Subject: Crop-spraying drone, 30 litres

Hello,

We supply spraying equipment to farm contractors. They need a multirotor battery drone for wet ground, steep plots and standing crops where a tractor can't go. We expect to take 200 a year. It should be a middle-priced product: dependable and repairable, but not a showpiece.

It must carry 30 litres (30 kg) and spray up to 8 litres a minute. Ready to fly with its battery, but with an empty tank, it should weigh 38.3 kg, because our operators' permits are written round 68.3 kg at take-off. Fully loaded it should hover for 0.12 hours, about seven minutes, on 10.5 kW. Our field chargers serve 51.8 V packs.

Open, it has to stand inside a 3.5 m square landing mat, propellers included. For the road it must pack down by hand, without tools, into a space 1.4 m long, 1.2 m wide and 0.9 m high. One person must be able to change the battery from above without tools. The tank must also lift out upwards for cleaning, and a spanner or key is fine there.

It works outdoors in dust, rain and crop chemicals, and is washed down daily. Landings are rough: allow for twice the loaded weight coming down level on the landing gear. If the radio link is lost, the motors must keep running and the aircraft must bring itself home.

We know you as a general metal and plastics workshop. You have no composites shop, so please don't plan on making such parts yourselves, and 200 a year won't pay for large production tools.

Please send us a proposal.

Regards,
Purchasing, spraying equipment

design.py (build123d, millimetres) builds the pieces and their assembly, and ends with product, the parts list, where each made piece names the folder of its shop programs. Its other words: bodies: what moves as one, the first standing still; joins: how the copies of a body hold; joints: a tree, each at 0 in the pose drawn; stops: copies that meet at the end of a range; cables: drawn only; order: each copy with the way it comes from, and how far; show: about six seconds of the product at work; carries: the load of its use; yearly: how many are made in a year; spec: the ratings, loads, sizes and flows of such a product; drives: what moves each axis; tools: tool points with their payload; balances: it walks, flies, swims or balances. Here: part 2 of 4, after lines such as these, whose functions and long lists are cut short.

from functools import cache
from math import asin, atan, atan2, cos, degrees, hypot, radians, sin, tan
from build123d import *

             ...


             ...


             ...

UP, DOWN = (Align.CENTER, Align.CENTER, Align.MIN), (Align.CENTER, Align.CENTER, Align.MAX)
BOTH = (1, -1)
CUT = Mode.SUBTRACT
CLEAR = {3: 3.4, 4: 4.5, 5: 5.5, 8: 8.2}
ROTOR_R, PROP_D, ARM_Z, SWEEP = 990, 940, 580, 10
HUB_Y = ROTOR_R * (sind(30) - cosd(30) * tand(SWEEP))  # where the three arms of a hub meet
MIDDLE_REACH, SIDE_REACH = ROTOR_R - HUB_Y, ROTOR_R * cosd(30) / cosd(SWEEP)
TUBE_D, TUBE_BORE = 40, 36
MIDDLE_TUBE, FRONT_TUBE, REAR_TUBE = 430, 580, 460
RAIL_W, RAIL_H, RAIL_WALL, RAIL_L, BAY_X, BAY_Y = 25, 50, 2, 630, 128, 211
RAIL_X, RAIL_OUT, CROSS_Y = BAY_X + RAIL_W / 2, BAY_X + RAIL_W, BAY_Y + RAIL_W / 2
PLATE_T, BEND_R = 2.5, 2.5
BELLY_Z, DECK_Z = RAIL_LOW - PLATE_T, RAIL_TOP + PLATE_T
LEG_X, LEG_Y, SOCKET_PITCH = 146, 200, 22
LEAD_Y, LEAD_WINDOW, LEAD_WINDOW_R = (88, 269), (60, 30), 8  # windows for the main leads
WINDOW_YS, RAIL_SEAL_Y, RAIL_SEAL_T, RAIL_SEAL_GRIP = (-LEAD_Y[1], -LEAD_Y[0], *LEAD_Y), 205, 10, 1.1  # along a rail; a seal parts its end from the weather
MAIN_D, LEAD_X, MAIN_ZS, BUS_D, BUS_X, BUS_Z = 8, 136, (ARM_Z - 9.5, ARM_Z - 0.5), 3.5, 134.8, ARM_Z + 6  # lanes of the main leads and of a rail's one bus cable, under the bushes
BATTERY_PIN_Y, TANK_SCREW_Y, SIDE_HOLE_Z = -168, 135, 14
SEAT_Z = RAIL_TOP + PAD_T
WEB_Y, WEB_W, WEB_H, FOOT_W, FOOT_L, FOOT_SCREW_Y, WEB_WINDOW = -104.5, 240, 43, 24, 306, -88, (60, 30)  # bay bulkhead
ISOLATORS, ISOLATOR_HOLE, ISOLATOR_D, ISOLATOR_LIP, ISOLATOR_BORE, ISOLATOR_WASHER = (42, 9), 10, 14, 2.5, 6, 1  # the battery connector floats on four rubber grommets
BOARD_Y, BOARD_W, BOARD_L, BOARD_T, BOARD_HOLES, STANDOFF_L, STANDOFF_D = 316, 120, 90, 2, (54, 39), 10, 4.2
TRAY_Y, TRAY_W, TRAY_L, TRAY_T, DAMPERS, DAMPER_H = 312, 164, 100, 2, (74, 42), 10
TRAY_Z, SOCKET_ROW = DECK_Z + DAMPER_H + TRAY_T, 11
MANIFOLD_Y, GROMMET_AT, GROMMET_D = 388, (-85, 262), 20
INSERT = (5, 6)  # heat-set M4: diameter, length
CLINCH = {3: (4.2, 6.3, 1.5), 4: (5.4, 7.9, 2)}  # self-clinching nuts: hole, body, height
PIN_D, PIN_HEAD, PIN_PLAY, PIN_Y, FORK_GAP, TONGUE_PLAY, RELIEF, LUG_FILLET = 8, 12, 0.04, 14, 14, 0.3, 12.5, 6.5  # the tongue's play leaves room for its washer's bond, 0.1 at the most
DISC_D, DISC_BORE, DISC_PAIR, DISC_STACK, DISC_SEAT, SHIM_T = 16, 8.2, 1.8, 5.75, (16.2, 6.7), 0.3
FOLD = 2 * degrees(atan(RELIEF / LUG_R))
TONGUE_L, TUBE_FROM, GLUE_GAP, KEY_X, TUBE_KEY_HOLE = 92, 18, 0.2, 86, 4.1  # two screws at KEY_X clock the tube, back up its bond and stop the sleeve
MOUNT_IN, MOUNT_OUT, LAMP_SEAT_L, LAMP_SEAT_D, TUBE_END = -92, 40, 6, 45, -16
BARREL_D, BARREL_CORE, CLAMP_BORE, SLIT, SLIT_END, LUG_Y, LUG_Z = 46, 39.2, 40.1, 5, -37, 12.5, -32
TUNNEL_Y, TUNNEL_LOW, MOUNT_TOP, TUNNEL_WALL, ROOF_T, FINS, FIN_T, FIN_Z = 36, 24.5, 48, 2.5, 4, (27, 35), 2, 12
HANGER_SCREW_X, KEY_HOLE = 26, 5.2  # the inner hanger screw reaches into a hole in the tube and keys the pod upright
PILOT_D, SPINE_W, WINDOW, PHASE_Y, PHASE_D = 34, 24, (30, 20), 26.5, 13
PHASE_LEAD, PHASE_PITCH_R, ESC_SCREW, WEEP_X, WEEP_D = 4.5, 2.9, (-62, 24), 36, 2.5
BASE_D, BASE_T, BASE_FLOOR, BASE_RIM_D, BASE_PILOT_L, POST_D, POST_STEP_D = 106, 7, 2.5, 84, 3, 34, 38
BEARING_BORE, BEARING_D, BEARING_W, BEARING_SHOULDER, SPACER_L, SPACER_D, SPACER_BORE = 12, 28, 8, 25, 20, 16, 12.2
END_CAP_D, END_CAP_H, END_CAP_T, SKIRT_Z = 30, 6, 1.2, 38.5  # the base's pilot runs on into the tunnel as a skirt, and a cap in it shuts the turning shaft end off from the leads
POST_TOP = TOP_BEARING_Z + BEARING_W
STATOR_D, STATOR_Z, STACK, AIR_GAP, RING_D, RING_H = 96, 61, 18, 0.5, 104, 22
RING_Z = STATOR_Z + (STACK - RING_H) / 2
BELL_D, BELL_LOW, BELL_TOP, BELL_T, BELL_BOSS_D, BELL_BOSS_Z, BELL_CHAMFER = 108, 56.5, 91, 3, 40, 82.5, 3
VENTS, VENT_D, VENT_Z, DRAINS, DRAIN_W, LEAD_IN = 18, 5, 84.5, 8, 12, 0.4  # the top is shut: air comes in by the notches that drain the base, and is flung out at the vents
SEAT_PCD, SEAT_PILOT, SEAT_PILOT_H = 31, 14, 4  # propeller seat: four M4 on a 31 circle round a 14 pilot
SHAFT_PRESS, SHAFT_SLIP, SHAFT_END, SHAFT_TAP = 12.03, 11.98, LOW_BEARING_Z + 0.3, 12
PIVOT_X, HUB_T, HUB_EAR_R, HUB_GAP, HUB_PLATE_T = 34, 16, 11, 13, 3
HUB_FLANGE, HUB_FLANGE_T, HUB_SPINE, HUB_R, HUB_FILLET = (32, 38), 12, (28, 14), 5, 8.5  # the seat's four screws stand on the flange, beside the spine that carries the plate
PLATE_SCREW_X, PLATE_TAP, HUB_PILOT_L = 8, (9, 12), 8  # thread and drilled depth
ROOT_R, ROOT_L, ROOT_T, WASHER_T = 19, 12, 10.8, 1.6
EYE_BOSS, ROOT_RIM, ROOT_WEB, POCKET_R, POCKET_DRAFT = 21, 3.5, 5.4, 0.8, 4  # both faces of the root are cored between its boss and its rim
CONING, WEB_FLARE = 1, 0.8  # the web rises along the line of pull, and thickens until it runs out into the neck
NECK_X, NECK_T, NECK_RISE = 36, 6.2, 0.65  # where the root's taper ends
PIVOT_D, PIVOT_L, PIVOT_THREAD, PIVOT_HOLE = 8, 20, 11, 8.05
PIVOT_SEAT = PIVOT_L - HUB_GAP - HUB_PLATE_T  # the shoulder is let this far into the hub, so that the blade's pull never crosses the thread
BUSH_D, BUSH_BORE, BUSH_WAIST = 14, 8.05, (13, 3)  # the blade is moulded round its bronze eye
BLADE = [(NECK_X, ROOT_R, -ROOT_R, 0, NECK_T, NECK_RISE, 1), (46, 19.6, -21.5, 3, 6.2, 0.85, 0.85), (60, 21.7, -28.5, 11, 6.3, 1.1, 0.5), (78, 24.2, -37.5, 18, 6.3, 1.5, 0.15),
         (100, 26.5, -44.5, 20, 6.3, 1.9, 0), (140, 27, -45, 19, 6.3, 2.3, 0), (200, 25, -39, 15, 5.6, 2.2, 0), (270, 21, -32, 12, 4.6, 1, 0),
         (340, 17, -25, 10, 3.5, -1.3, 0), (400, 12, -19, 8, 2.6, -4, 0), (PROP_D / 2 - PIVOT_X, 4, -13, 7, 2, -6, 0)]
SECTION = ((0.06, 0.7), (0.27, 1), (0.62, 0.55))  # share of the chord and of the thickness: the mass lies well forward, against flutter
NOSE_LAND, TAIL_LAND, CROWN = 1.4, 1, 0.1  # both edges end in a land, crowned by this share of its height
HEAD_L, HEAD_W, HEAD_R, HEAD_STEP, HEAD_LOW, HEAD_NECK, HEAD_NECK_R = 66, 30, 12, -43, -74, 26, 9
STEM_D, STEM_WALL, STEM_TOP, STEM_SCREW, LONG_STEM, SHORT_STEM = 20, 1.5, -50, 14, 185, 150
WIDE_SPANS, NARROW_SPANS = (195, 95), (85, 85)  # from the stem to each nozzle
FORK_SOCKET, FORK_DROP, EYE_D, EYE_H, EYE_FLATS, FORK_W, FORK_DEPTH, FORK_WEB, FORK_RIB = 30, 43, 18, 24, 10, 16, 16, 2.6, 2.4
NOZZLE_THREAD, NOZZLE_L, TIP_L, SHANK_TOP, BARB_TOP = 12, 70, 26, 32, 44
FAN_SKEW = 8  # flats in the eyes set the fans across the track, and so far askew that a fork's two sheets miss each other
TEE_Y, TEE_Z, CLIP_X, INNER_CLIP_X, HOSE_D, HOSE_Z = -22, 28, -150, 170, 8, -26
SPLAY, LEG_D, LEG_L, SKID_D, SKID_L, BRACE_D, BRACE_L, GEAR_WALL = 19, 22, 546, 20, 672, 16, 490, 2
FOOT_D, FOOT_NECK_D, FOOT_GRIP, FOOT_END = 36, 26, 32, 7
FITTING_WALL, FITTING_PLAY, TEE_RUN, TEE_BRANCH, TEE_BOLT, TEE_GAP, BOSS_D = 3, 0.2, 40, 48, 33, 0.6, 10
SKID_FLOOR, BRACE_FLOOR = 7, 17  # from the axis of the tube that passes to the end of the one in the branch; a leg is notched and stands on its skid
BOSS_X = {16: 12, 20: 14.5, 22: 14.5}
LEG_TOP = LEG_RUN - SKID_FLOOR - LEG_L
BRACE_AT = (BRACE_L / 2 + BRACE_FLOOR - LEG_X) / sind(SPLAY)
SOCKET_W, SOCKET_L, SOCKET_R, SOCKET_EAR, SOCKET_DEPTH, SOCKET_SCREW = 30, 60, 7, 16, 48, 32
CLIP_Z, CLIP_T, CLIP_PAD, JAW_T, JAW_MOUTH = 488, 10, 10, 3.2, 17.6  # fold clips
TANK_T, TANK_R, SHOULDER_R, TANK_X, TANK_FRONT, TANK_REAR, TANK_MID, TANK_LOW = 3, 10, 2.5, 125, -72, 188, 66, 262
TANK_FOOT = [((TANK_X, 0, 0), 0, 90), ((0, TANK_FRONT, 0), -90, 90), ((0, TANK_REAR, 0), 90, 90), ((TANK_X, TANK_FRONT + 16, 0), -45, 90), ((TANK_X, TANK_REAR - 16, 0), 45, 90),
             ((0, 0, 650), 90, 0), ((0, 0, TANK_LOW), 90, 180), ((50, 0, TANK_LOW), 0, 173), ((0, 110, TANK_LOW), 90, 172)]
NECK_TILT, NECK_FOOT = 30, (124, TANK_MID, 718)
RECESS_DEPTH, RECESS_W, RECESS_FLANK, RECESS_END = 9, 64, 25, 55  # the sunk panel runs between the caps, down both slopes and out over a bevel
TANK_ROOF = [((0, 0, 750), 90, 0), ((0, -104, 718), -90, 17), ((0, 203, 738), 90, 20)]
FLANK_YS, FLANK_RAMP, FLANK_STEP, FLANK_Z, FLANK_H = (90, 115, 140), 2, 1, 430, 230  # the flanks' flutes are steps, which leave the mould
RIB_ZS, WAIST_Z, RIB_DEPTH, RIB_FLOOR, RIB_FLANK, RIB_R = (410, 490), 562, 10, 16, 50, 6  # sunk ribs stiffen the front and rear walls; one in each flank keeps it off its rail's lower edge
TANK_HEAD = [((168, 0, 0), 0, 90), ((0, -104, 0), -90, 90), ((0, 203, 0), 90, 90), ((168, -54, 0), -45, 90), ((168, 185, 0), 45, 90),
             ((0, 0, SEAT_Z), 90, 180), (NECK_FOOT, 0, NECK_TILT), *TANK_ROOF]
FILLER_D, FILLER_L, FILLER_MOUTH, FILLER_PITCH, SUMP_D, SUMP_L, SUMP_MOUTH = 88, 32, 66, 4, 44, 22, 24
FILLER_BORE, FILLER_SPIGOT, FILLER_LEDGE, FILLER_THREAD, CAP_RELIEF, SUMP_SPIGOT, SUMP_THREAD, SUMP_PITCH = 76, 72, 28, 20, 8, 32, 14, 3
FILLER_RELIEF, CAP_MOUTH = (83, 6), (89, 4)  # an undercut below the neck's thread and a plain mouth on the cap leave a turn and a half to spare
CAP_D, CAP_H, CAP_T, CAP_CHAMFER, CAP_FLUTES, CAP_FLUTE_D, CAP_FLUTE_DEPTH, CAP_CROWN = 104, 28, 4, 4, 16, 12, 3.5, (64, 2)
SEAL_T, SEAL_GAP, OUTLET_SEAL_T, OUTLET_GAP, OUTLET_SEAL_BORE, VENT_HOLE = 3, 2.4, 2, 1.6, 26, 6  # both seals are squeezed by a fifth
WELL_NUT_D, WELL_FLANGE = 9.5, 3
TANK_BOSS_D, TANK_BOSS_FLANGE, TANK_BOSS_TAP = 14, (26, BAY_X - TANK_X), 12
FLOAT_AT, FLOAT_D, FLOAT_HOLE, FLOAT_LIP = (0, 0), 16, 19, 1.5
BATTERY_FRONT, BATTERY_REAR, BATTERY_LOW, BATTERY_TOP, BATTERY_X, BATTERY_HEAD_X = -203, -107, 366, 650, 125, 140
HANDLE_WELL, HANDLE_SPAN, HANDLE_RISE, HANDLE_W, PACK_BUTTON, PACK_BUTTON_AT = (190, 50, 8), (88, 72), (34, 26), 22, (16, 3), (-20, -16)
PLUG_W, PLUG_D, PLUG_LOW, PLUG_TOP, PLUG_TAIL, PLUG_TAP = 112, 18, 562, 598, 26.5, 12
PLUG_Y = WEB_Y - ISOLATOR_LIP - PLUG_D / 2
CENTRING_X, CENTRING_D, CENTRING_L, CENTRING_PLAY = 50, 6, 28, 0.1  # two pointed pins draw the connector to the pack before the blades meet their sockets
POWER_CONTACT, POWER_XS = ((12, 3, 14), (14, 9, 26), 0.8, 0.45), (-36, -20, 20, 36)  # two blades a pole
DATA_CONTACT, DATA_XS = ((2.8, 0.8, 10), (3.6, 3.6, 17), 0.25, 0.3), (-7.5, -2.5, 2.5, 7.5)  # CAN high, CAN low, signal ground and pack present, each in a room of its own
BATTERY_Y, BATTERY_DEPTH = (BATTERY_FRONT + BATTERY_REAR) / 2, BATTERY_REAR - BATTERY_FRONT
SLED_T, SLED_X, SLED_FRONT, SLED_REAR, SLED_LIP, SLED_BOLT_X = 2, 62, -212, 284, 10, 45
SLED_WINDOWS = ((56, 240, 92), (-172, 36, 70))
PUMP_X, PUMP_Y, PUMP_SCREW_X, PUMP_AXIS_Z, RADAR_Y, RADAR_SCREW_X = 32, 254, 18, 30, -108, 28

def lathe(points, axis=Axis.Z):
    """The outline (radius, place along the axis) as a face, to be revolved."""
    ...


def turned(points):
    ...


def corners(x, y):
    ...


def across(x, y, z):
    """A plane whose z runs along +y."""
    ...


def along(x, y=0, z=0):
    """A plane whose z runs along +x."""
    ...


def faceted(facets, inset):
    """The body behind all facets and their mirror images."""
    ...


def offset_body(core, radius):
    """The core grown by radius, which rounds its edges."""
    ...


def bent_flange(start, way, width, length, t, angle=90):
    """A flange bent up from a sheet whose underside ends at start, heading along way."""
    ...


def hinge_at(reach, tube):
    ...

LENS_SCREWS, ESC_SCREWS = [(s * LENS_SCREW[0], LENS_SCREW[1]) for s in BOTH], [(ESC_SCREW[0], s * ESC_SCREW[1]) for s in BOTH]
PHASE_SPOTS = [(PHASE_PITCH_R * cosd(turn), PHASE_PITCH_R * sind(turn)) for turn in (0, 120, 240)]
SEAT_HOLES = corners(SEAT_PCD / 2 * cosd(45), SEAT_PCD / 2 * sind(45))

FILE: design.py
def make_motor_bell():
    """With its magnets in, it is balanced by spot drilling the skirt"""
    r, ring, under = BELL_D / 2, (RING_D + 0.05) / 2, BELL_TOP - BELL_T
    with BuildPart() as bell:
        revolve(lathe([(BEARING_BORE / 2, POST_TOP), (SPACER_D / 2, POST_TOP), (SPACER_D / 2, BELL_BOSS_Z), (BELL_BOSS_D / 2, BELL_BOSS_Z), (BELL_BOSS_D / 2, under), (ring - 2, under), (ring - 2, RING_Z + RING_H),
                       (ring, RING_Z + RING_H), (ring, BELL_LOW), (r, BELL_LOW), (r, BELL_TOP - BELL_CHAMFER), (r - BELL_CHAMFER, BELL_TOP),
                       (BEARING_BORE / 2 + LEAD_IN, BELL_TOP), (BEARING_BORE / 2, BELL_TOP - LEAD_IN)]), Axis.Z)
        with Locations(*SEAT_HOLES):
            Hole(4 / 2)
        with Locations((0, 0, VENT_Z)), PolarLocations(ring, VENTS):
            Cylinder(VENT_D / 2, 2 * VENT_D, rotation=(0, 90, 0), mode=CUT)
    return bell.part


def make_motor_shaft():
    top, press = BELL_TOP + SEAT_PILOT_H, POST_TOP + 1
    pilot = (SEAT_PILOT - 0.05) / 2
    with BuildPart() as shaft:
        revolve(lathe([(0, top), (pilot - 0.5, top), (pilot, top - 0.5), (pilot, BELL_TOP), (SHAFT_PRESS / 2, BELL_TOP), (SHAFT_PRESS / 2, press), (SHAFT_SLIP / 2, press - 0.5), (SHAFT_SLIP / 2, SHAFT_END + 0.5), (SHAFT_SLIP / 2 - 0.5, SHAFT_END),
                       (5 / 2, SHAFT_END), (5 / 2, SHAFT_END + SHAFT_TAP), (4.2 / 2, SHAFT_END + SHAFT_TAP), (4.2 / 2, SHAFT_END + SHAFT_TAP + 3), (0, SHAFT_END + SHAFT_TAP + 4.3)]), Axis.Z)
    return shaft.part


def make_bearing_spacer():
    with BuildPart() as spacer:
        Cylinder(SPACER_D / 2, SPACER_L, align=UP)
        Hole(SPACER_BORE / 2)
    return spacer.part


# ======== Propeller
PIVOTS, PLATE_SCREWS = [(s * PIVOT_X, 0) for s in BOTH], [(s * PLATE_SCREW_X, 0) for s in BOTH]


def hub_flange_sketch():
    x, y = (size / 2 - HUB_R for size in HUB_FLANGE)
    lean = degrees(atan2(y, PIVOT_X - x) - asin((HUB_EAR_R - HUB_R) / hypot(PIVOT_X - x, y)))
    ear, block = (PIVOT_X + HUB_EAR_R * sind(lean), HUB_EAR_R * cosd(lean)), (x + HUB_R * sind(lean), y + HUB_R * cosd(lean))
    with BuildSketch(mode=Mode.PRIVATE) as flange:
        RectangleRounded(*HUB_FLANGE, HUB_R)
        with Locations(*PIVOTS):
            Circle(HUB_EAR_R)
        Polygon(ear, block, (-block[0], block[1]), (-ear[0], ear[1]), (-ear[0], -ear[1]), (-block[0], -block[1]), (block[0], -block[1]), (ear[0], -ear[1]), align=None)
    return flange.sketch


def hub_bar_sketch():
    """Both pivots' ears and the waist between them."""
    with BuildSketch(mode=Mode.PRIVATE) as bar:
        Rectangle(2 * PIVOT_X, HUB_SPINE[1])
        with Locations(*PIVOTS):
            Circle(HUB_EAR_R)
        fillet([v for v in bar.vertices() if abs(abs(v.Y) - HUB_SPINE[1] / 2) < 0.01], HUB_FILLET)
    return bar.sketch


def make_propeller_hub():
    top, seat, pilot = HUB_T + HUB_GAP, PIVOT_HOLE / 2, SEAT_PILOT / 2
    with BuildPart() as hub:
        extrude(hub_flange_sketch(), HUB_FLANGE_T)
        extrude(hub_bar_sketch(), HUB_T)
        with BuildSketch(Plane.XY.offset(HUB_T)):
            RectangleRounded(*HUB_SPINE, HUB_R)
        extrude(amount=HUB_GAP)
        Cylinder(pilot, HUB_PILOT_L, align=UP, mode=CUT)
        Cone(pilot + LEAD_IN, pilot, LEAD_IN, align=UP, mode=CUT)
        with Locations(*SEAT_HOLES):
            Cylinder(CLEAR[4] / 2, HUB_FLANGE_T, align=UP, mode=CUT)
        with Locations(*[(x, y, HUB_T) for x, y in PIVOTS]):
            Cylinder(6 / 2, HUB_T, align=DOWN, mode=CUT)
            Cylinder(seat, PIVOT_SEAT, align=DOWN, mode=CUT)
            Cone(seat, seat + LEAD_IN, LEAD_IN, align=DOWN, mode=CUT)
        with Locations(*[(x, y, top) for x, y in PLATE_SCREWS]):
            Cylinder(4 / 2, PLATE_TAP[0], align=DOWN, mode=CUT)
            Cylinder(3.3 / 2, PLATE_TAP[1], align=DOWN, mode=CUT)
    return hub.part


def propeller_plate_sketch():
    with BuildSketch(mode=Mode.PRIVATE) as plate:
        add(hub_bar_sketch())
        with Locations(*PLATE_SCREWS):
            Circle(CLEAR[4] / 2, mode=CUT)
    return plate.sketch


def make_propeller_plate():
    """Its reamed holes carry the upper ends of the pivots."""
    with BuildPart() as plate:
        extrude(propeller_plate_sketch(), HUB_PLATE_T)
        with Locations(*PIVOTS):
            Hole(PIVOT_HOLE / 2)
    return plate.part


def aerofoil(hand, x, lead, trail, pitch, thick, rise, full):
    """A blade section with a land at both edges; hand 1 turns anticlockwise seen from above."""
    def spot(share, lift):
        y = lead + (trail - lead) * share
        return Vector(x, hand * y, rise + y * tand(pitch) + lift)
    def filled(lift): return lift + (thick / 2 - lift) * full
    nose, tail = filled(NOSE_LAND / 2), filled(TAIL_LAND / 2)
    first, last = 2 * CROWN * nose / (lead - trail), 1 - 2 * CROWN * tail / (lead - trail)
    back, face = (Edge.make_spline([spot(first, s * nose), *[spot(first + (last - first) * at, s * filled(TAIL_LAND / 2 + (thick - TAIL_LAND) * part * high)) for at, high in SECTION], spot(last, s * tail)],
                                   parameters=[0, 0.16, 0.44, 0.72, 1]) for s, part in ((1, 0.7), (-1, 0.3)))
    return Face(Wire([back, Edge.make_three_point_arc(back @ 1, spot(1, 0), face @ 1), face.reversed(), Edge.make_three_point_arc(face @ 0, spot(0, 0), back @ 0)]))


def make_blade_bush():
    (waist, wide), r, end = BUSH_WAIST, BUSH_D / 2, ROOT_T / 2
    return turned([(BUSH_BORE / 2, -end), (r, -end), (r, -wide / 2), (waist / 2, -wide / 2), (waist / 2, wide / 2), (r, wide / 2), (r, end), (BUSH_BORE / 2, end)])


def root_section(thick):
    """A bar with crowned edges."""
    flat, half = ROOT_R - CROWN * thick, thick / 2
    with BuildSketch(mode=Mode.PRIVATE) as bar:
        with BuildLine():
            for s in BOTH:
                Line((-s * flat, s * half), (s * flat, s * half))
                ThreePointArc((s * flat, s * half), (s * ROOT_R, 0), (s * flat, -s * half))
        make_face()
    return bar.sketch


def root_pocket(s):
    floor = Plane((0, 0, s * ROOT_WEB / 2), x_dir=(1, 0, 0), z_dir=(0, 0, s)).rotated((0, -CONING - s * WEB_FLARE, 0))
    with BuildPart(mode=Mode.PRIVATE) as pocket:
        with BuildSketch(floor):
            with Locations((NECK_X / 2, 0)):
                SlotCenterToCenter(NECK_X, 2 * (ROOT_R - ROOT_RIM))
            Circle(EYE_BOSS / 2, mode=CUT)
        extrude(amount=ROOT_T / 2, taper=-POCKET_DRAFT)
        fillet(pocket.faces().filter_by(floor).sort_by(Axis(floor.origin, floor.z_dir))[0].edges(), POCKET_R)
    return pocket.part


def blade(hand):
    """Blades are weighed and paired within 0.2 g."""
    with BuildPart() as piece:
        with BuildSketch(Plane.YZ):
            add(root_section(ROOT_T))
            split(bisect_by=Plane.YZ)
        revolve(axis=Axis.Z, revolution_arc=180)
        extrude(Plane.YZ * root_section(ROOT_T), ROOT_L)
        loft([along(ROOT_L) * root_section(ROOT_T), along(NECK_X, 0, NECK_RISE) * root_section(NECK_T)], ruled=True)
        add([root_pocket(s) for s in BOTH], mode=CUT)
        loft([aerofoil(hand, *row) for row in BLADE])
        Hole(BUSH_WAIST[0] / 2)
        add(make_blade_bush(), mode=CUT)
    return piece.part


def make_blade_ccw():
    return blade(1)


def make_blade_cw():
    return blade(-1)


# ======== Nozzle hanger
def make_hanger_head():
    with BuildPart() as head:
        with BuildSketch(Plane.XY.offset(LUG_Z)):
            RectangleRounded(HEAD_L, HEAD_W, HEAD_R)
        extrude(amount=HEAD_STEP - LUG_Z)
        with BuildSketch(Plane.XY.offset(HEAD_STEP)):
            RectangleRounded(HEAD_NECK, HEAD_W, HEAD_NECK_R)
        extrude(amount=HEAD_LOW - HEAD_STEP)
        with Locations((0, 0, STEM_TOP)):
            Cylinder((STEM_D + 0.1) / 2, -HEAD_LOW, align=DOWN, mode=CUT)
        with Locations(*[(s * HANGER_SCREW_X, 0) for s in BOTH]):
            Cylinder(CLEAR[5] / 2, -HEAD_LOW, align=DOWN, mode=CUT)
        with Locations(across(0, 0, STEM_TOP - STEM_SCREW)):
            Cylinder(4 / 2, HEAD_W, align=UP, mode=CUT)
            Cylinder(CLEAR[4] / 2, HEAD_W, align=DOWN, mode=CUT)
    return head.part


def drilled_tube(d, wall, length, holes_x=(), holes_y=()):
    """A tube from z = 0 to length, with M4 clearance holes along x and along y."""
    with BuildPart() as tube:
        Cylinder(d / 2, length, align=UP)
        Hole(d / 2 - wall)
        for plane in [along(0, 0, z) for z in holes_x] + [across(0, 0, z) for z in holes_y]:
            with Locations(plane):
                Cylinder(CLEAR[4] / 2, 2 * d, mode=CUT)
    return tube.part


LONG_STEM_HOLES, SHORT_STEM_HOLES = ((), (STEM_SCREW, LONG_STEM - STEM_SCREW)), ((STEM_SCREW,), (SHORT_STEM - STEM_SCREW,))


def make_long_stem():
    return drilled_tube(STEM_D, STEM_WALL, LONG_STEM, *LONG_STEM_HOLES)


def make_short_stem():
    return drilled_tube(STEM_D, STEM_WALL, SHORT_STEM, *SHORT_STEM_HOLES)


def shank_sketch(play):
    """A nozzle's shank with its two flats."""
    with BuildSketch(mode=Mode.PRIVATE) as flatted:
        Circle((NOZZLE_THREAD + play) / 2)
        Rectangle(EYE_FLATS + play, EYE_D, mode=Mode.INTERSECT)
    return flatted.sketch


def nozzle_fork(spans, drilled=True):
    """The stem stands on z = 0; a ribbed arm runs down to each nozzle's eye."""
    socket, eyes = (STEM_D + FITTING_PLAY) / 2, [(s * span, 0, -FORK_DROP) for s, span in zip(BOTH, spans)]
    def strip(s, span, start, end, half):
        high, low = Vector(socket, FORK_DEPTH / 2 - FITTING_WALL + 2), Vector(span - EYE_FLATS / 2, EYE_H / 2 - FORK_DROP - 1)
        a, b = (high + (low - high) * ((x - high.X) / (low - high).X) for x in (start, end))
        return [(s * a.X, a.Y - half), (s * b.X, b.Y - half), (s * b.X, b.Y + half), (s * a.X, a.Y + half)][::s]
    with BuildPart() as fork:
        for s, span in zip(BOTH, spans):
            first, last, cells = socket - 1, span - EYE_FLATS / 2 + 1, round(span / 28)
            with BuildSketch(Plane.XZ):
                Polygon(*strip(s, span, first, last, FORK_DEPTH / 2), align=None)
            extrude(amount=FORK_W / 2, both=True, taper=2)
            cell = (last - first + 2 * FORK_RIB) / cells
            for side in BOTH:
                with BuildSketch(Plane.XZ.offset(side * FORK_W / 2)):
                    for k in range(cells):
                        Polygon(*strip(s, span, first - FORK_RIB / 2 + k * cell, first - 1.5 * FORK_RIB + (k + 1) * cell, FORK_DEPTH / 2 - 2.8), align=None)
                extrude(amount=-side * (FORK_W - FORK_WEB) / 2, taper=2, mode=CUT)
        revolve(lathe([(0, -FITTING_WALL - 0.6), (socket + FITTING_WALL, -FITTING_WALL), (socket + FITTING_WALL, FORK_SOCKET), (0, FORK_SOCKET)]), Axis.Z)
        with Locations(*eyes):
            Cylinder(EYE_D / 2, EYE_H, align=UP)
        with BuildSketch(across(0, 0, STEM_SCREW)):
            Circle(BOSS_D / 2 + 0.5)
        extrude(amount=BOSS_X[STEM_D], both=True, taper=2)
        Cylinder(socket, FORK_SOCKET, align=UP, mode=CUT)
        for eye in eyes:
            extrude(Location(eye, FAN_SKEW) * shank_sketch(FITTING_PLAY + 2 * EYE_H * tand(0.5)), EYE_H, taper=0.5, mode=CUT)
        if drilled:
            with Locations(across(0, 0, STEM_SCREW)):
                Cylinder(CLEAR[4] / 2, 4 * STEM_D, mode=CUT)
    return fork.part


def make_wide_fork():
    return nozzle_fork(WIDE_SPANS)


def make_narrow_fork():
    return nozzle_fork(NARROW_SPANS)


# ======== Landing gear: z runs up the leg, x outward
SOCKET_TOP = Plane((0, 0, 0), x_dir=(cosd(SPLAY), 0, -sind(SPLAY)), z_dir=(sind(SPLAY), 0, cosd(SPLAY)))


def make_leg_socket():
    with BuildPart() as socket:
        with BuildSketch(Plane.XY.offset(-SOCKET_EAR)):
            RectangleRounded(SOCKET_W, SOCKET_L, SOCKET_R)
        extrude(amount=2 * SOCKET_EAR)
        with BuildSketch(Plane.XY.offset(-SOCKET_EAR)):
            RectangleRounded(SOCKET_W, SOCKET_W, SOCKET_R)
        extrude(amount=SOCKET_EAR - SOCKET_DEPTH)
        split(bisect_by=SOCKET_TOP, keep=Keep.BOTTOM)
        with Locations((0, 0, -LEG_TOP)):
            Cylinder((LEG_D + 0.1) / 2, SOCKET_DEPTH, align=DOWN, mode=CUT)
        with Locations(*[SOCKET_TOP.location * Pos(0, s * SOCKET_PITCH) for s in BOTH]):
            Cylinder(5 / 2, 2 * SOCKET_EAR, align=DOWN, mode=CUT)
        with Locations(along(0, 0, -SOCKET_SCREW)):
            Cylinder(CLEAR[4] / 2, SOCKET_W, align=UP, mode=CUT)
            Cylinder(4 / 2, SOCKET_W, align=DOWN, mode=CUT)
    return socket.part


LEG_HOLES = (TEE_BOLT - SKID_FLOOR, LEG_TOP + LEG_L - SOCKET_SCREW), (LEG_TOP + LEG_L - BRACE_AT,)
SKID_HOLES = (SKID_L / 2 - LEG_Y, SKID_L / 2 + LEG_Y), ()
BRACE_HOLES = (BRACE_L / 2 - SLED_BOLT_X, BRACE_L / 2 + SLED_BOLT_X), (TEE_BOLT - BRACE_FLOOR, BRACE_L - TEE_BOLT + BRACE_FLOOR)


def make_leg():
    with BuildPart() as leg:
        add(drilled_tube(LEG_D, GEAR_WALL, LEG_L, *LEG_HOLES))
        with Locations(across(0, 0, -SKID_FLOOR)):
            Cylinder(SKID_D / 2, 2 * LEG_D, mode=CUT)
    return leg.part


def make_skid():
    return drilled_tube(SKID_D, GEAR_WALL, SKID_L, *SKID_HOLES)


def make_brace():
    return drilled_tube(BRACE_D, GEAR_WALL, BRACE_L, *BRACE_HOLES)


def tee_half(run, branch, lean):
    """One tube passes through along y; the other ends in the branch, which leans from z toward y. Two halves close on them."""
    side = Rot(-lean, 0, 0)
    bolts = [(Location(), run), (side * Pos(0, 0, TEE_BOLT), branch)]
    mouths = [across(0, TEE_RUN / 2, 0).location, Rot(0, 0, 180) * across(0, TEE_RUN / 2, 0).location, side * Pos(0, 0, TEE_BRANCH)]
    with BuildPart() as half:
        with Locations(across(0, 0, 0)):
            Cylinder(run / 2 + FITTING_WALL, TEE_RUN)
        with Locations(side):
            Cylinder(branch / 2 + FITTING_WALL, TEE_BRANCH, align=UP)
        for mouth, d in zip(mouths, (run, run, branch)):  # draft on the mouths
            with Locations(Plane(mouth.position, z_dir=Plane(mouth).z_dir + Vector(tand(1.5), 0, 0))):
                Cylinder(d / 2 + FITTING_WALL + 1, 2, align=UP, mode=CUT)
        for place, d in bolts:
            with BuildSketch(Plane(place * along(0).location)):
                Circle(BOSS_D / 2 + 0.5)
            extrude(amount=BOSS_X[d], taper=2)
        with Locations(across(0, 0, 0)):
            Cylinder(run / 2, TEE_RUN, mode=CUT)
        with Locations(side):
            Cylinder(branch / 2, TEE_BRANCH, align=UP, mode=CUT)
        with Locations(*[place * along(0).location for place, d in bolts]):
            Cylinder(CLEAR[4] / 2, 2 * LEG_D, mode=CUT)
        split(bisect_by=along(TEE_GAP / 2), keep=Keep.TOP)
    return half.part


SKID_TEE, RIGHT_TEE, LEFT_TEE = (SKID_D, LEG_D, 0), (LEG_D, BRACE_D, SPLAY), (LEG_D, BRACE_D, -SPLAY)


def make_skid_tee_half():
    return tee_half(*SKID_TEE)


def make_right_brace_tee_half():
    return tee_half(*RIGHT_TEE)


def make_left_brace_tee_half():
    return tee_half(*LEFT_TEE)


def make_skid_foot():
    """The skid's end bears on z = 0."""
    bore, r = SKID_D / 2 - 0.2, FOOT_D / 2
    with BuildPart() as foot:
        revolve(lathe([(0, 0), (bore, 0), (bore, -FOOT_GRIP), (FOOT_NECK_D / 2, -FOOT_GRIP), (r - 0.3, -6), (r, 2), (r - 3, FOOT_END), (0, FOOT_END)]), Axis.Z)
    return foot.part


def folded_stem():
    """Where the hanger stem of the front right arm stands when the arm is folded."""
    hinge = hinge_at(SIDE_REACH, FRONT_TUBE)
    return (Pos(0, -HUB_Y) * Rot(0, 0, -SWEEP) * Pos(hinge, PIN_Y) * Rot(0, 0, FOLD) * Pos(SIDE_REACH - hinge, -PIN_Y)).position


def fold_clip(hand):
    """Screwed to a rear leg's socket, whose top is the origin; its jaws catch the stem of a folded front arm."""
    stem = folded_stem()
    jaw, bore = Vector(stem.X - LEG_X, hand * (stem.Y - LEG_Y)), STEM_D / 2 + 0.3
    face = Rot(0, -SPLAY, 0) * Pos(SOCKET_W / 2, 0, -SOCKET_SCREW)
    foot = (BELLY_Z - CLIP_Z - CLIP_T) * tand(SPLAY) + (SOCKET_W / 2 + CLIP_PAD) / cosd(SPLAY)
    with BuildPart() as clip:
        with Locations(face * Pos(0, 0, 11)):
            Box(CLIP_PAD, SOCKET_W + 6, 54, align=(Align.MIN, Align.CENTER, Align.MAX))
            with Locations(*[(0, s * (SOCKET_W / 2 + 1.6), 0) for s in BOTH]):
                Box(10, 2.8, 24, align=(Align.MAX, Align.CENTER, Align.MAX))
        with BuildSketch(Plane.XY.offset(CLIP_Z - BELLY_Z)):
            Polygon(*[(foot - 0.5, hand * -9), (jaw.X - bore - 1, jaw.Y - hand * 5), (jaw.X - bore - 1, jaw.Y + hand * 5), (foot - 0.5, hand * 9)][::hand], align=None)
            with Locations(jaw):
                Circle(bore + JAW_T)
                Circle(bore, mode=CUT)
                Rectangle(STEM_D, JAW_MOUTH, align=(Align.MIN, Align.CENTER), mode=CUT)
                Polygon((5, -JAW_MOUTH / 2), (15, -JAW_MOUTH / 2 - 5), (15, JAW_MOUTH / 2 + 5), (5, JAW_MOUTH / 2), align=None, mode=CUT)
        extrude(amount=CLIP_T)
        with Locations(face * along(0).location):
            Cylinder(CLEAR[4] / 2, CLIP_PAD, align=UP, mode=CUT)
    return clip.part


def make_right_fold_clip():
    return fold_clip(1)


def make_left_fold_clip():
    return fold_clip(-1)


def sled_sketch():
    with BuildSketch(mode=Mode.PRIVATE) as sled:
        with Locations((0, (SLED_FRONT + SLED_REAR) / 2)):
            Rectangle(2 * SLED_X, SLED_REAR - SLED_FRONT)
        for y, length, width in SLED_WINDOWS:
            with Locations((0, y)):
                RectangleRounded(width, length, 12, mode=CUT)
        with Locations(*corners(SLED_BOLT_X, LEG_Y), *[(x + a, PUMP_Y) for x in (PUMP_X, -PUMP_X) for a in (PUMP_SCREW_X, -PUMP_SCREW_X)], *[(s * RADAR_SCREW_X, RADAR_Y) for s in BOTH]):
            Circle(CLEAR[4] / 2, mode=CUT)
    return sled.sketch


def make_pump_tray():
    with BuildPart() as tray:
        extrude(sled_sketch(), SLED_T)
        for s in BOTH:
            add(bent_flange((s * SLED_X, (SLED_FRONT + SLED_REAR) / 2, 0), (s, 0, 0), SLED_REAR - SLED_FRONT, SLED_LIP, SLED_T))
    return tray.part


# ======== Tank
FILLERS = [Pos(s * NECK_FOOT[0], *NECK_FOOT[1:]) * Rot(0, s * NECK_TILT, 0) * Pos(0, 0, FILLER_L) for s in BOTH]  # on the rims
SUMP = Pos(0, TANK_MID, TANK_LOW - SUMP_L) * Rot(180, 0, 0)
FILTER = SUMP * Pos(0, 0, OUTLET_GAP)
TANK_BOSSES = [Pos(s * TANK_X, y, ARM_Z + SIDE_HOLE_Z) * Rot(0, s * 90, 0) for s in BOTH for y in (0, TANK_SCREW_Y)]
FLOAT = Pos(*FLOAT_AT, TANK_LOW) * Rot(180, 0, 0)
TANK_HOLES = [(rim * Pos(0, 0, -FILLER_L), FILLER_SPIGOT) for rim in FILLERS] + [(SUMP * Pos(0, 0, -SUMP_L), SUMP_SPIGOT), (FLOAT, FLOAT_HOLE)] + [(boss, TANK_BOSS_D) for boss in TANK_BOSSES]

@cache
def tank_body(inset):
    with BuildPart(mode=Mode.PRIVATE) as body:
        for facets in (TANK_FOOT, TANK_HEAD):
            add(offset_body(faceted(facets, TANK_R), TANK_R - inset))
        shoulder = body.faces().filter_by(Plane.XY).filter_by_position(Axis.Z, SEAT_Z - 1, SEAT_Z + TANK_T + 1)[0]
        fillet(shoulder.inner_wires()[0].edges(), SHOULDER_R + inset)
        half, rise = RECESS_W / 2 + inset * tand(RECESS_FLANK / 2), 20
        for point, way, slope in TANK_ROOF + [(point, way, RECESS_END) for point, way, _ in TANK_ROOF[1:]]:
            with BuildSketch(Plane(Pos(point) * Rot(90 - sind(way) * slope, 0, 0) * Pos(0, -RECESS_DEPTH - inset))):
                Polygon((-half, 0), (half, 0), (half + rise / tand(RECESS_FLANK), rise), (-half - rise / tand(RECESS_FLANK), rise), align=None)
            extrude(amount=2 * TANK_REAR, both=True, mode=CUT)
        half = RIB_FLOOR / 2 + inset * tand(RIB_FLANK / 2)
        ribs = [((0, y, z), (0, s, 0)) for y, s in zip((TANK_REAR, TANK_FRONT), BOTH) for z in RIB_ZS] + [((s * TANK_X, TANK_MID, WAIST_Z), (s, 0, 0)) for s in BOTH]
        for point, out in ribs:
            with BuildSketch(Plane(Vector(point) - Vector(out) * (RIB_DEPTH + inset), x_dir=(0, 0, 1), z_dir=Vector(0, 0, 1).cross(Vector(out)))):
                rib = Polygon((-half, 0), (half, 0), (half + rise / tand(RIB_FLANK), rise), (-half - rise / tand(RIB_FLANK), rise), align=None)
                fillet(rib.vertices().group_by(Axis.Y)[0], RIB_R + inset)
            extrude(amount=TANK_REAR, both=True, mode=CUT)
        flank = TANK_X - inset + FLANK_STEP
        for k, y in enumerate(FLANK_YS):
            for s in BOTH:
                with BuildSketch(Plane((s * flank, y - (k + 1) * FLANK_RAMP, FLANK_Z), x_dir=(0, 1, 0), z_dir=(-s, 0, 0))):
                    Rectangle(TANK_REAR, FLANK_H - k * FLANK_RAMP, align=(Align.MIN, Align.CENTER))
                extrude(amount=(k + 2) * FLANK_STEP, taper=degrees(atan(FLANK_RAMP / FLANK_STEP)), mode=CUT)
    return body.part


def make_tank():
    with BuildPart() as tank:
        add(tank_body(0))
        add(tank_body(TANK_T), mode=CUT)
        for place, d in TANK_HOLES:
            with Locations(place):
                Cylinder(d / 2, 4 * TANK_T, mode=CUT)
    return tank.part


def make_filler_neck():
    """Spin-welded to the tank; z = 0 is its rim, and the strainer lies on the ledge."""
    r, spigot, end = FILLER_D / 2, (FILLER_SPIGOT - 0.2) / 2, -FILLER_L - TANK_T
    undercut, foot = FILLER_RELIEF[0] / 2, -FILLER_THREAD - FILLER_RELIEF[1]
    with BuildPart() as neck:
        revolve(lathe([(FILLER_BORE / 2, 0), (r - 2, 0), (r, -2), (r, -FILLER_THREAD), (undercut, -FILLER_THREAD), (undercut, foot), (r, foot), (r, -FILLER_L),
                       (spigot, -FILLER_L), (spigot, end + 0.5), (spigot - 0.5, end), (FILLER_MOUTH / 2, end), (FILLER_MOUTH / 2, -FILLER_LEDGE), (FILLER_BORE / 2, -FILLER_LEDGE)]), Axis.Z)
    return neck.part


def make_outlet_neck():
    """Spin-welded under the tank; z = 0 is its rim."""
    r, spigot, end = SUMP_D / 2, (SUMP_SPIGOT - 0.2) / 2, -SUMP_L - TANK_T
    return turned([(SUMP_MOUTH / 2, 0), (r - 1.5, 0), (r, -1.5), (r, -SUMP_L), (spigot, -SUMP_L), (spigot, end + 0.5), (spigot - 0.5, end), (SUMP_MOUTH / 2, end)])


def make_filler_cap():
    """z = 0 is the face that presses the seal."""
    skirt, r, grip = CAP_T - CAP_H, FILLER_D / 2, CAP_D / 2
    mouth, (crown, high) = CAP_MOUTH[0] / 2, CAP_CROWN
    with BuildPart() as cap:
        revolve(lathe([(VENT_HOLE / 2, 0), (r, 0), (r, skirt + CAP_MOUTH[1]), (mouth, skirt + CAP_MOUTH[1]), (mouth, skirt), (grip, skirt), (grip, CAP_T - CAP_CHAMFER), (grip - CAP_CHAMFER, CAP_T),
                       (crown / 2 + high, CAP_T), (crown / 2, CAP_T + high), (VENT_HOLE / 2, CAP_T + high)]), Axis.Z)
        with PolarLocations(grip - CAP_FLUTE_DEPTH + CAP_FLUTE_D / 2, CAP_FLUTES):
            Hole(CAP_FLUTE_D / 2)
    return cap.part


def make_outlet_seal():
    with BuildPart() as seal:
        Cylinder(SUMP_D / 2 + 0.2, OUTLET_SEAL_T, align=UP)
        Hole(OUTLET_SEAL_BORE / 2)
    return seal.part


def make_cap_seal():
    with BuildPart() as seal:
        Cylinder(FILLER_D / 2 + 0.2, SEAL_T, align=UP)
        Hole(FILLER_MOUTH / 2 + 3)
    return seal.part


# ======== Bought parts
BUTTON = {3: (5.7, 1.65, 2), 4: (7.6, 2.2, 2.5), 5: (9.5, 2.75, 3)}  # ISO 7380: head, height, key
CAP_HEAD = {4: (7, 4, 3), 5: (8.5, 5, 4)}  # ISO 4762
LOCKNUT = {4: (7, 3.2, 5), 5: (8, 4.7, 6.2)}  # ISO 10511: flats, hexagon, height


def socket_screw(outline, top, key):
    with BuildPart() as screw:
        revolve(lathe(outline), Axis.Z)
        with BuildSketch(Plane.XY.offset(top)):
            RegularPolygon(key / 2, 6, major_radius=False)
        extrude(amount=-top * 0.55, mode=CUT)
    return screw.part


def shank(d, length):
    return [(0, -length), (0.38 * d, -length), (d / 2, 0.12 * d - length), (d / 2, 0)]


@cache
def make_button_screw(d, length):
    head, high, key = BUTTON[d]
    return socket_screw([*shank(d, length), (head / 2, 0), (head / 2, 0.15 * high), (0.42 * head, 0.55 * high), (0.23 * head, high), (0, high)], high, key)


@cache
def make_cap_screw(d, length):
    head, high, key = CAP_HEAD[d]
    return socket_screw([*shank(d, length), (head / 2, 0), (head / 2, 0.9 * high), (0.45 * head, high), (0, high)], high, key)


def make_blade_screw():
    """ISO 7379 shoulder screw, 8 x 20 with M6."""
    seat, r = -PIVOT_L, PIVOT_D / 2
    return socket_screw([(0, seat - PIVOT_THREAD), (3, seat - PIVOT_THREAD), (3, seat), (r, seat), (r, 0), (6.5, 0), (6.5, 5), (6, 5.5), (0, 5.5)], 5.5, 4)


def make_pivot_spring():
    """Bears under z = 0 and stands 0.1 into the blade that it presses."""
    return turned([(4.2, -0.7), (4.2, -0.5), (7, 0), (7, -0.2)])


def make_locknut(d):
    flats, hexagon, high = LOCKNUT[d]
    with BuildPart() as nut:
        with BuildSketch():
            RegularPolygon(flats / 2, 6, major_radius=False)
        extrude(amount=hexagon)
        Cylinder(0.46 * flats, high, align=UP)
        Hole(d / 2)
    return nut.part


def make_ring(bore, outside, high):
    return turned([(bore / 2, 0), (outside / 2, 0), (outside / 2, high), (bore / 2, high)])


def make_insert():
    outside, length = INSERT
    return turned([(2, -length), (outside / 2, -length), (outside / 2, 0), (2, 0)])


def make_fold_spring():
    """The three pairs as fitted; the lowest bears with its rim, and the top one with its bore's edge."""
    r, bore, pair = DISC_D / 2, DISC_BORE / 2, DISC_PAIR
    cone = DISC_STACK / 3 - pair
    return turned([(r, 0), (r, pair), (bore + 0.5, pair + cone), (r, pair + 2 * cone), (r, DISC_STACK - cone),
                   (bore, DISC_STACK + 0.03), (bore, DISC_STACK - pair), (r - 0.5, 2 * (pair + cone)), (bore, 2 * pair + cone), (bore, cone)])


def make_o_ring(groove, cord):
    with BuildPart() as ring:
        Torus((groove + cord) / 2, cord / 2)
    return ring.part


def make_nozzle_nut():
    """ISO 4035 M12."""
    with BuildPart() as nut:
        with BuildSketch():
            RegularPolygon(18 / 2, 6, major_radius=False)
        extrude(amount=6)
        Hole(NOZZLE_THREAD / 2)
    return nut.part


def make_clinch_nut(d):
    hole, body, high = CLINCH[d]
    return turned([(d / 2, -0.9), (hole / 2, -0.9), (hole / 2, 0), (body / 2, 0), (body / 2, high), (d / 2, high)])


def make_arm_tube(length):
    """Bought cut to length and drilled at both ends in one jig; x runs out along the arm from the tube's inner end."""
    with BuildPart() as tube:
        with BuildSketch(along(0)):
            Circle(TUBE_D / 2)
            Circle(TUBE_BORE / 2, mode=CUT)
        extrude(amount=length)
        with Locations((length - TUBE_END - HANGER_SCREW_X, 0)):
            Cylinder(KEY_HOLE / 2, TUBE_D, align=DOWN, mode=CUT)
        with Locations(across(KEY_X - TUBE_FROM, 0, 0)):
            Cylinder(TUBE_KEY_HOLE / 2, 2 * TUBE_D, mode=CUT)
    return tube.part


def make_stator():
    """36 teeth with their coils on a carrier ring; z = 0 is the carrier's seat."""
    r = STATOR_D / 2
    with BuildPart() as stator:
        revolve(lathe([(POST_D / 2, 0), (30, 0), (32, -4), (r - 4, -4), (r - 2, 0), (r, 0), (r, STACK), (r - 2, STACK), (r - 4, STACK + 4), (32, STACK + 4), (30, STACK), (27, STACK), (27, 6), (20, 6), (20, STACK), (POST_D / 2, STACK)]), Axis.Z)
        with PolarLocations(r, 36, 5):
            Box(26, 1.4, 3 * STACK, mode=CUT)
    return stator.part


def make_magnet_ring():
    """40 magnets in a steel band."""
    bore = STATOR_D + 2 * AIR_GAP
    with BuildPart() as ring:
        add(make_ring(bore, RING_D, RING_H))
        with PolarLocations(bore / 2, 40):
            Box(3.6, 1, 3 * RING_H, mode=CUT)
    return ring.part


def make_case(length, width, high, sockets=0, tiers=1):
    """An electronics unit on z = 0, with rows of sockets in both ends."""
    with BuildPart() as case:
        with BuildSketch():
            RectangleRounded(length, width, 3)
        extrude(amount=high)
        chamfer(case.edges().group_by(Axis.Z)[-1], 1)
        if sockets:
            with Locations(*[(0, 0, high * (k + 1) / (tiers + 1)) for k in range(tiers)]), GridLocations(length, SOCKET_ROW, 2, sockets):
                Box(4, 8, 4, mode=CUT)
    return case.part


def make_damper():
    """Waisted gel, 0.8 N/mm: four carry the flight controller's tray at 18 Hz, well under the rotors' 47 and 93."""
    return turned([(0, -6), (1.5, -6), (1.5, 0), (5, 0), (5, 2), (3, DAMPER_H / 2), (5, DAMPER_H - 2), (5, DAMPER_H), (1.5, DAMPER_H), (1.5, DAMPER_H - 4.5), (0, DAMPER_H - 4.5)])


def make_cable_seal(d, wall, leads):
    """A split grommet that closes on each lead (diameter, x, y); the sheet lies between z = 0 and wall."""
    r = d / 2
    with BuildPart() as seal:
        revolve(lathe([(0, -2), (r + 2, -2), (r + 2, 0), (r, 0), (r, wall), (r + 2, wall), (r + 2, wall + 2), (0, wall + 2)]), Axis.Z)
        for size, x, y in leads:
            with Locations((x, y)):
                Hole(size / 2)
    return seal.part


def make_bay_vent():
    """Its membrane lets a bay breathe; the plate lies between z = 0 and its thickness."""
    r = GROMMET_D / 2
    return turned([(0, -4), (r, -4), (r + 2, -2), (r + 2, 0), (r, 0), (r, PLATE_T), (r + 1, PLATE_T), (r - 0.5, PLATE_T + 2), (r - 3, PLATE_T + 2), (r - 3, -2), (0, -2)])


def make_rail_seal(mains=MAIN_ZS):
    """A split block that closes on the leads inside a rail, in the rail's coordinates."""
    with BuildPart() as seal:
        with BuildSketch(Plane.XZ):
            Rectangle(RAIL_W - 2 * (RAIL_WALL - RAIL_SEAL_GRIP), RAIL_H - 2 * (RAIL_WALL - RAIL_SEAL_GRIP))
            for d, x, z in [(MAIN_D, LEAD_X, z) for z in mains] + [(BUS_D, BUS_X, BUS_Z)]:
                with Locations((x - RAIL_X, z - ARM_Z)):
                    Circle(d / 2, mode=CUT)
        extrude(amount=RAIL_SEAL_T / 2, both=True)
    return seal.part


def make_window_grommet():
    """Lines a window of a rail, whose wall lies between z = 0 and its thickness."""
    length, width = LEAD_WINDOW
    with BuildPart() as grommet:
        for z, high, lip in ((-1, 1, 1.5), (0, RAIL_WALL, 0), (RAIL_WALL, 1, 1)):
            with BuildSketch(Plane.XY.offset(z)):
                RectangleRounded(length + 2 * lip, width + 2 * lip, LEAD_WINDOW_R + lip)
                RectangleRounded(length - 3, width - 3, LEAD_WINDOW_R - 1.5, mode=CUT)
            extrude(amount=high)
    return grommet.part


def make_lead_bush():
    """Seals the phase leads in the motor's base, and lines their hole in the mount; its lip lies on z = 0."""
    r, end = PHASE_D / 2, -BASE_FLOOR - ROOF_T
    with BuildPart() as bush:
        revolve(lathe([(0, -BASE_FLOOR), (r - 0.8, -BASE_FLOOR), (r - 0.8, end), (r - 0.1, end), (r - 0.1, -BASE_FLOOR), (r + 0.35, 0.4 - BASE_FLOOR), (r + 0.35, 0), (r + 0.8, 0), (r + 0.8, 1.2), (0, 1.2)]), Axis.Z)
        with Locations(*PHASE_SPOTS):
            Hole(PHASE_LEAD / 2)
    return bush.part


def make_shaft_cap():
    """A steel cup in a rubber skin, which its seat squeezes; its floor lies on z = 0."""
    r = END_CAP_D / 2 + 0.1
    return turned([(0, 0), (r - 0.6, 0), (r, 0.6), (r, END_CAP_H - 0.5), (r - 0.3, END_CAP_H), (r - END_CAP_T, END_CAP_H), (r - END_CAP_T, END_CAP_T), (0, END_CAP_T)])


def make_speed_controller():
    """Each lead has a round socket of its own in the outer end; plus and minus are of opposite gender, and the signal and lamp plugs are keyed."""
    length, width, high = ESC
    with BuildPart() as controller:
        add(make_case(*ESC))
        for y, z, size in (*ARM_SOCKETS, *PHASE_SOCKETS, LAMP_SOCKET):
            with Locations(along(length / 2, y, z - ESC_Z)):
                Cylinder(size / 2, ESC_SOCKET_L, align=DOWN, mode=CUT)
        with Locations(*[(x - ESC_X, y, high) for x, y in ESC_SCREWS]):
            Cylinder(3 / 2, 5, align=DOWN, mode=CUT)
    return controller.part


def make_tank_boss():
    """z = 0 is the tank's outer face."""
    r, (flange, top) = TANK_BOSS_D / 2, TANK_BOSS_FLANGE
    end = top - TANK_BOSS_TAP - 3
    return turned([(0, end), (r - 1, end), (r, end + 1), (r, 0), (flange / 2, 0), (flange / 2, top - 1), (flange / 2 - 1, top), (2.5, top), (2.5, top - TANK_BOSS_TAP), (0, top - TANK_BOSS_TAP)])


def make_well_nut():
    r = WELL_NUT_D / 2 + 0.2
    return turned([(0, -17), (r, -17), (r, 0), (7, 0), (7, WELL_FLANGE), (2.5, WELL_FLANGE), (2.5, -15), (0, -15)])


def make_sensor_grommet():
    """z = 0 is the tank's outer face; the sensor's stem squeezes its wall by a sixth."""
    r, hole, end = FLOAT_D / 2 - 0.3, FLOAT_HOLE / 2, -TANK_T - 2
    return turned([(r, end), (hole - 0.3, end), (hole + 0.5, -TANK_T - 0.1), (hole, -TANK_T - 0.1), (hole, 0), (12, 0), (12, FLOAT_LIP), (r, FLOAT_LIP)])


def make_float_switch():
    """Its flange lies on the grommet's lip, and its barb catches behind the grommet."""
    r, barb, lip = FLOAT_D / 2, -TANK_T - 2.1, FLOAT_LIP
    return turned([(0, -44), (4, -44), (4, -38), (r - 0.5, -38), (r - 0.5, -20), (4, -20), (4, -11), (r - 0.5, -9), (r + 0.3, barb - 0.8), (r + 0.3, barb), (r, barb), (r, lip), (12, lip), (12, 6), (4, 6), (4, 11), (0, 11)])


def make_strainer():
    r = FILLER_MOUTH / 2
    return turned([(0, -80), (r - 7, -80), (r - 0.8, 0), (r + 2.5, 0), (r + 2.5, 1.2), (r - 2, 1.2), (r - 8, -79), (0, -79)])


def make_vent_valve():
    r, top = VENT_HOLE / 2, CAP_T + CAP_CROWN[1]
    return turned([(0.8, -2), (r + 0.5, -1), (r + 0.5, 0), (r, 0), (r, top), (7, top), (5, top + 2), (0.8, top + 2)])


def ported(piece, ports):
    """Adds push-in ports to a fitting: start, way, length, hose diameter."""
    with BuildPart() as fitting:
        add(piece)
        for start, way, length, hose in ports:
            with Locations(Plane(start, z_dir=way)):
                Cylinder(hose / 2 + 2.2, length, align=UP)
        for start, way, length, hose in ports:
            with Locations(Plane(start, z_dir=way)):
                Cylinder(hose / 2 - 1.2, length, align=UP, mode=CUT)
    return fitting.part


FILTER_PORT_X, FILTER_PORT_Z, FILTER_PORT_L, FILTER_R, FILTER_FLANGE, COCK_D = 10, 17, 36, 18, 3, 10
COCK_COLLAR = (12.5, 3, 2)  # keeps the stem in the filter's head: diameter, place and width


def make_outlet_filter():
    """Its flange at z = 0 presses the seal, whichever way the outlets point. The cock lies before the screw-off bowl and opens to it, shuts, or opens to the drain spout."""
    r, inlet = FILTER_R, OUTLET_SEAL_BORE / 2
    with BuildPart() as head:
        revolve(lathe([(inlet, 0), (SUMP_D / 2 - 0.5, 0), (SUMP_D / 2 - 0.5, FILTER_FLANGE), (r, FILTER_FLANGE), (r, 28), (r + 3, 28), (r + 3, 36), (r + 1, 36), (r, 60), (r - 4, 64), (0, 64),
                       (0, 62), (r - 4, 60), (r - 4, 28), (inlet, 28)]), Axis.Z)
        with Locations(across(0, inlet, FILTER_PORT_Z)):
            Cylinder(COCK_D / 2 + 3, r - inlet + 4, align=UP)
        with Locations(across(0, inlet + 2, FILTER_PORT_Z)):
            Cylinder(COCK_D / 2 + 0.05, r, align=UP, mode=CUT)
            with Locations((0, 0, COCK_COLLAR[1])):
                Cylinder(COCK_COLLAR[0] / 2 + 0.05, COCK_COLLAR[2] + 0.1, mode=CUT)
    return ported(head.part, [*[((s * FILTER_PORT_X, -8, FILTER_PORT_Z), (0, -1, 0), FILTER_PORT_L - 8, 12) for s in BOTH], ((inlet - 2, 2, FILTER_PORT_Z), (1, 0, 0), 22, HOSE_D)])


def make_filter_nut():
    """The union nut that draws the filter onto the sump."""
    r = SUMP_D / 2
    with BuildPart() as nut:
        revolve(lathe([(r, -SUMP_THREAD), (r + 4, -SUMP_THREAD), (r + 4, 2 * FILTER_FLANGE), (FILTER_R + 0.2, 2 * FILTER_FLANGE), (FILTER_R + 0.2, FILTER_FLANGE), (r, FILTER_FLANGE)]), Axis.Z)
        with PolarLocations(r + 6, 12):
            Hole(3)
    return nut.part


def make_filter_cock():
    """Stem and handle of the cock; z runs out along the stem."""
    with BuildPart() as cock:
        Cylinder(COCK_D / 2, 10, align=UP)
        with Locations((0, 0, COCK_COLLAR[1])):
            Cylinder(COCK_COLLAR[0] / 2, COCK_COLLAR[2])
        with BuildSketch(Plane.XY.offset(8)):
            SlotOverall(30, 6)
        extrude(amount=8)
    return cock.part


def make_pump():
    """Head and motor stator; z = 0 is its foot."""
    with BuildPart() as pump:
        with BuildSketch(across(0, -22, PUMP_AXIS_Z - 1)):
            RectangleRounded(56, 2 * PUMP_AXIS_Z - 2, 6)
        extrude(amount=44)
        with Locations(across(0, 22, PUMP_AXIS_Z)):
            Cylinder(25, 10, align=UP)
            Cylinder(20, 36, align=UP)
        with Locations(*[(s * PUMP_SCREW_X, 0) for s in BOTH]):
            Cylinder(2, 10, align=UP, mode=CUT)
    return ported(pump.part, [((0, -8, 16), (0, -1, 0), 28, 12), ((0, -8, 16), (0, 0, 1), 54, 8)])


def make_pump_rotor():
    with BuildPart() as can:
        revolve(lathe([(20.3, 10.5), (24, 10.5), (24, 38), (22, 40), (0, 40), (0, 36.3), (20.3, 36.3)]), Axis.Z)
        with PolarLocations(13, 5):
            Hole(3.5)
    return can.part


METER_PORT_X, METER_PORT_L, METER_W, METER_EAR = 14, 38, 58, 3
MANIFOLD_Z, MANIFOLD_L = -16, 26


def make_flow_meter():
    """Hangs under z = 0, screwed by its ears into two of the board's standoffs."""
    with BuildPart() as meter:
        with BuildSketch():
            RectangleRounded(METER_W, 50, 6)
        extrude(amount=-28)
        with BuildSketch():
            SlotCenterToCenter(2 * BOARD_HOLES[0], 12)
            with Locations(*[(s * BOARD_HOLES[0], 0) for s in BOTH]):
                Circle(CLEAR[3] / 2, mode=CUT)
        extrude(amount=-METER_EAR)
    return ported(meter.part, [((s * METER_PORT_X, -METER_PORT_L, MANIFOLD_Z), (0, 1, 0), 2 * METER_PORT_L, HOSE_D) for s in BOTH])


def make_manifold():
    """One hose in, three out; hangs under z = 0."""
    body = turned([(0, -23), (11, -23), (11, 0), (2, 0), (2, -11), (0, -11)])
    return ported(body, [((0, 0, MANIFOLD_Z), way, MANIFOLD_L, HOSE_D) for way in ((1, 0, 0), (-1, 0, 0), (0, 1, 0), (0, -1, 0))])


def make_hose_tee():
    """In the fork's frame; its lug lies under the stem's bolt."""
    with BuildPart() as lug:
        with BuildSketch(across(0, -BOSS_X[STEM_D], STEM_SCREW)):
            with Locations((0, -3)):
                RectangleRounded(11, 17, 3)
            Circle(CLEAR[4] / 2, mode=CUT)
        extrude(amount=-5)
    return ported(lug.part, [((-20, TEE_Y, TEE_Z), (1, 0, 0), 40, HOSE_D), ((0, TEE_Y, TEE_Z), (0, 0, 1), 22, HOSE_D)])


def make_hose_clip():
    with BuildPart() as clip:
        with BuildSketch(along(0)):
            Circle(TUBE_D / 2 + 1.5)
            with Locations((0, HOSE_Z)):
                Circle(HOSE_D / 2 + 1.7)
                Rectangle(5, 9, align=(Align.CENTER, Align.MIN))
                Circle(HOSE_D / 2 + 0.2, mode=CUT)
            Circle(TUBE_D / 2, mode=CUT)
        extrude(amount=4, both=True)
    return clip.part


def make_nozzle_body():
    """Hose barb, flatted shank, anti-drip valve and bayonet; z = 0 bears under the fork's eye."""
    with BuildPart() as body:
        revolve(lathe([(0, BARB_TOP), (3, BARB_TOP), (4, BARB_TOP - 4), (3.2, BARB_TOP - 4), (3.2, 0), (9.5, 0), (9.5, -8), (7, -10), (7, -28), (10, -32), (10, 8 - NOZZLE_L), (12, 6 - NOZZLE_L), (12, -NOZZLE_L), (0, -NOZZLE_L)]), Axis.Z)
        extrude(shank_sketch(0), SHANK_TOP)
        with Locations(along(0, 0, -46)):
            Cylinder(9, 20, align=UP)
            Cylinder(6, 15, align=DOWN)
        with Locations(along(16, 0, -46)):
            Cylinder(13.5, 16, align=UP)
        Hole(2)
    return body.part


def make_nozzle_tip():
    """The fan spreads along x, with the slot and the wings."""
    with BuildPart() as tip:
        revolve(lathe([(2, 0), (14, 0), (14, -16), (10, -19), (6, -19), (5, -TIP_L), (0.6, -TIP_L), (2, 4 - TIP_L)]), Axis.Z)
        with Locations((15, 0, -9), (-15, 0, -9)):
            Box(7, 3, 14)
        with Locations((0, 0, -TIP_L)):
            Box(12, 1.5, 4, mode=CUT)
    return tip.part


def make_radar():
    """Hangs under z = 0."""
    with BuildPart() as radar:
        with BuildSketch():
            RectangleRounded(70, 62, 8)
        extrude(amount=-10)
        with BuildSketch(Plane.XY.offset(-10)):
            RectangleRounded(50, 50, 8)
        extrude(amount=-12, taper=8)
        with Locations(*[(s * RADAR_SCREW_X, 0) for s in BOTH]):
            Cylinder(2, 10, align=DOWN, mode=CUT)
    return radar.part


CONNECTOR_SCREWS = [across(x, WEB_Y - ISOLATOR_LIP, ARM_Z + z).location for x, z in corners(*ISOLATORS)]  # on the connector's back
HANDLE = Pos(0, BATTERY_Y, BATTERY_TOP - HANDLE_WELL[2])
PACK_BUTTONS = [Pos(s * (BATTERY_HEAD_X - PACK_BUTTON[1]), BATTERY_Y + PACK_BUTTON_AT[0], BATTERY_TOP + PACK_BUTTON_AT[1]) * Rot(0, s * 90, 0) for s in BOTH]


def make_battery_connector():
    with BuildPart() as connector:
        with Locations((0, PLUG_Y, PLUG_LOW)):
            Box(PLUG_W, PLUG_D, PLUG_TOP - PLUG_LOW, align=UP)
        with BuildSketch(across(0, PLUG_Y + PLUG_D / 2, ARM_Z)):
            RectangleRounded(WEB_WINDOW[0] - 2, WEB_WINDOW[1] - 2, 3)
        extrude(amount=PLUG_TAIL)
        for ((wide, thick, high), *_), xs in ((POWER_CONTACT, POWER_XS), (DATA_CONTACT, DATA_XS)):
            for x in xs:
                with BuildSketch(along(x, PLUG_Y, PLUG_TOP)):
                    Polygon(*[(s * y, z) for s in BOTH for y, z in ((thick / 2, 0), (thick / 2, high - thick), (thick / 6, high))[::s]], align=None)
                extrude(amount=wide / 2, both=True)
        r = CENTRING_D / 2
        with Locations(*[(s * CENTRING_X, PLUG_Y, PLUG_TOP) for s in BOTH]):
            add(turned([(0, 0), (r, 0), (r, CENTRING_L - CENTRING_D), (r / 3, CENTRING_L), (0, CENTRING_L)]))
        with Locations(*CONNECTOR_SCREWS):
            Cylinder(2, PLUG_TAP, align=DOWN, mode=CUT)
    return connector.part


def make_isolator():
    """z = 0 lies on the connector; the bulkhead's web sits in its groove."""
    r, hole, bore, web = ISOLATOR_D / 2, ISOLATOR_HOLE / 2, ISOLATOR_BORE / 2, ISOLATOR_LIP + PLATE_T
    return turned([(bore, 0), (r, 0), (r, ISOLATOR_LIP), (hole, ISOLATOR_LIP), (hole, web), (r, web), (r, web + ISOLATOR_LIP), (bore, web + ISOLATOR_LIP)])


def make_isolator_sleeve():
    """Takes the screw's clamping force past the rubber."""
    r, bore, top = ISOLATOR_BORE / 2, CLEAR[4] / 2, 2 * ISOLATOR_LIP + PLATE_T
    return turned([(bore, 0), (r, 0), (r, top), (ISOLATOR_D / 2, top), (ISOLATOR_D / 2, top + ISOLATOR_WASHER), (bore, top + ISOLATOR_WASHER)])
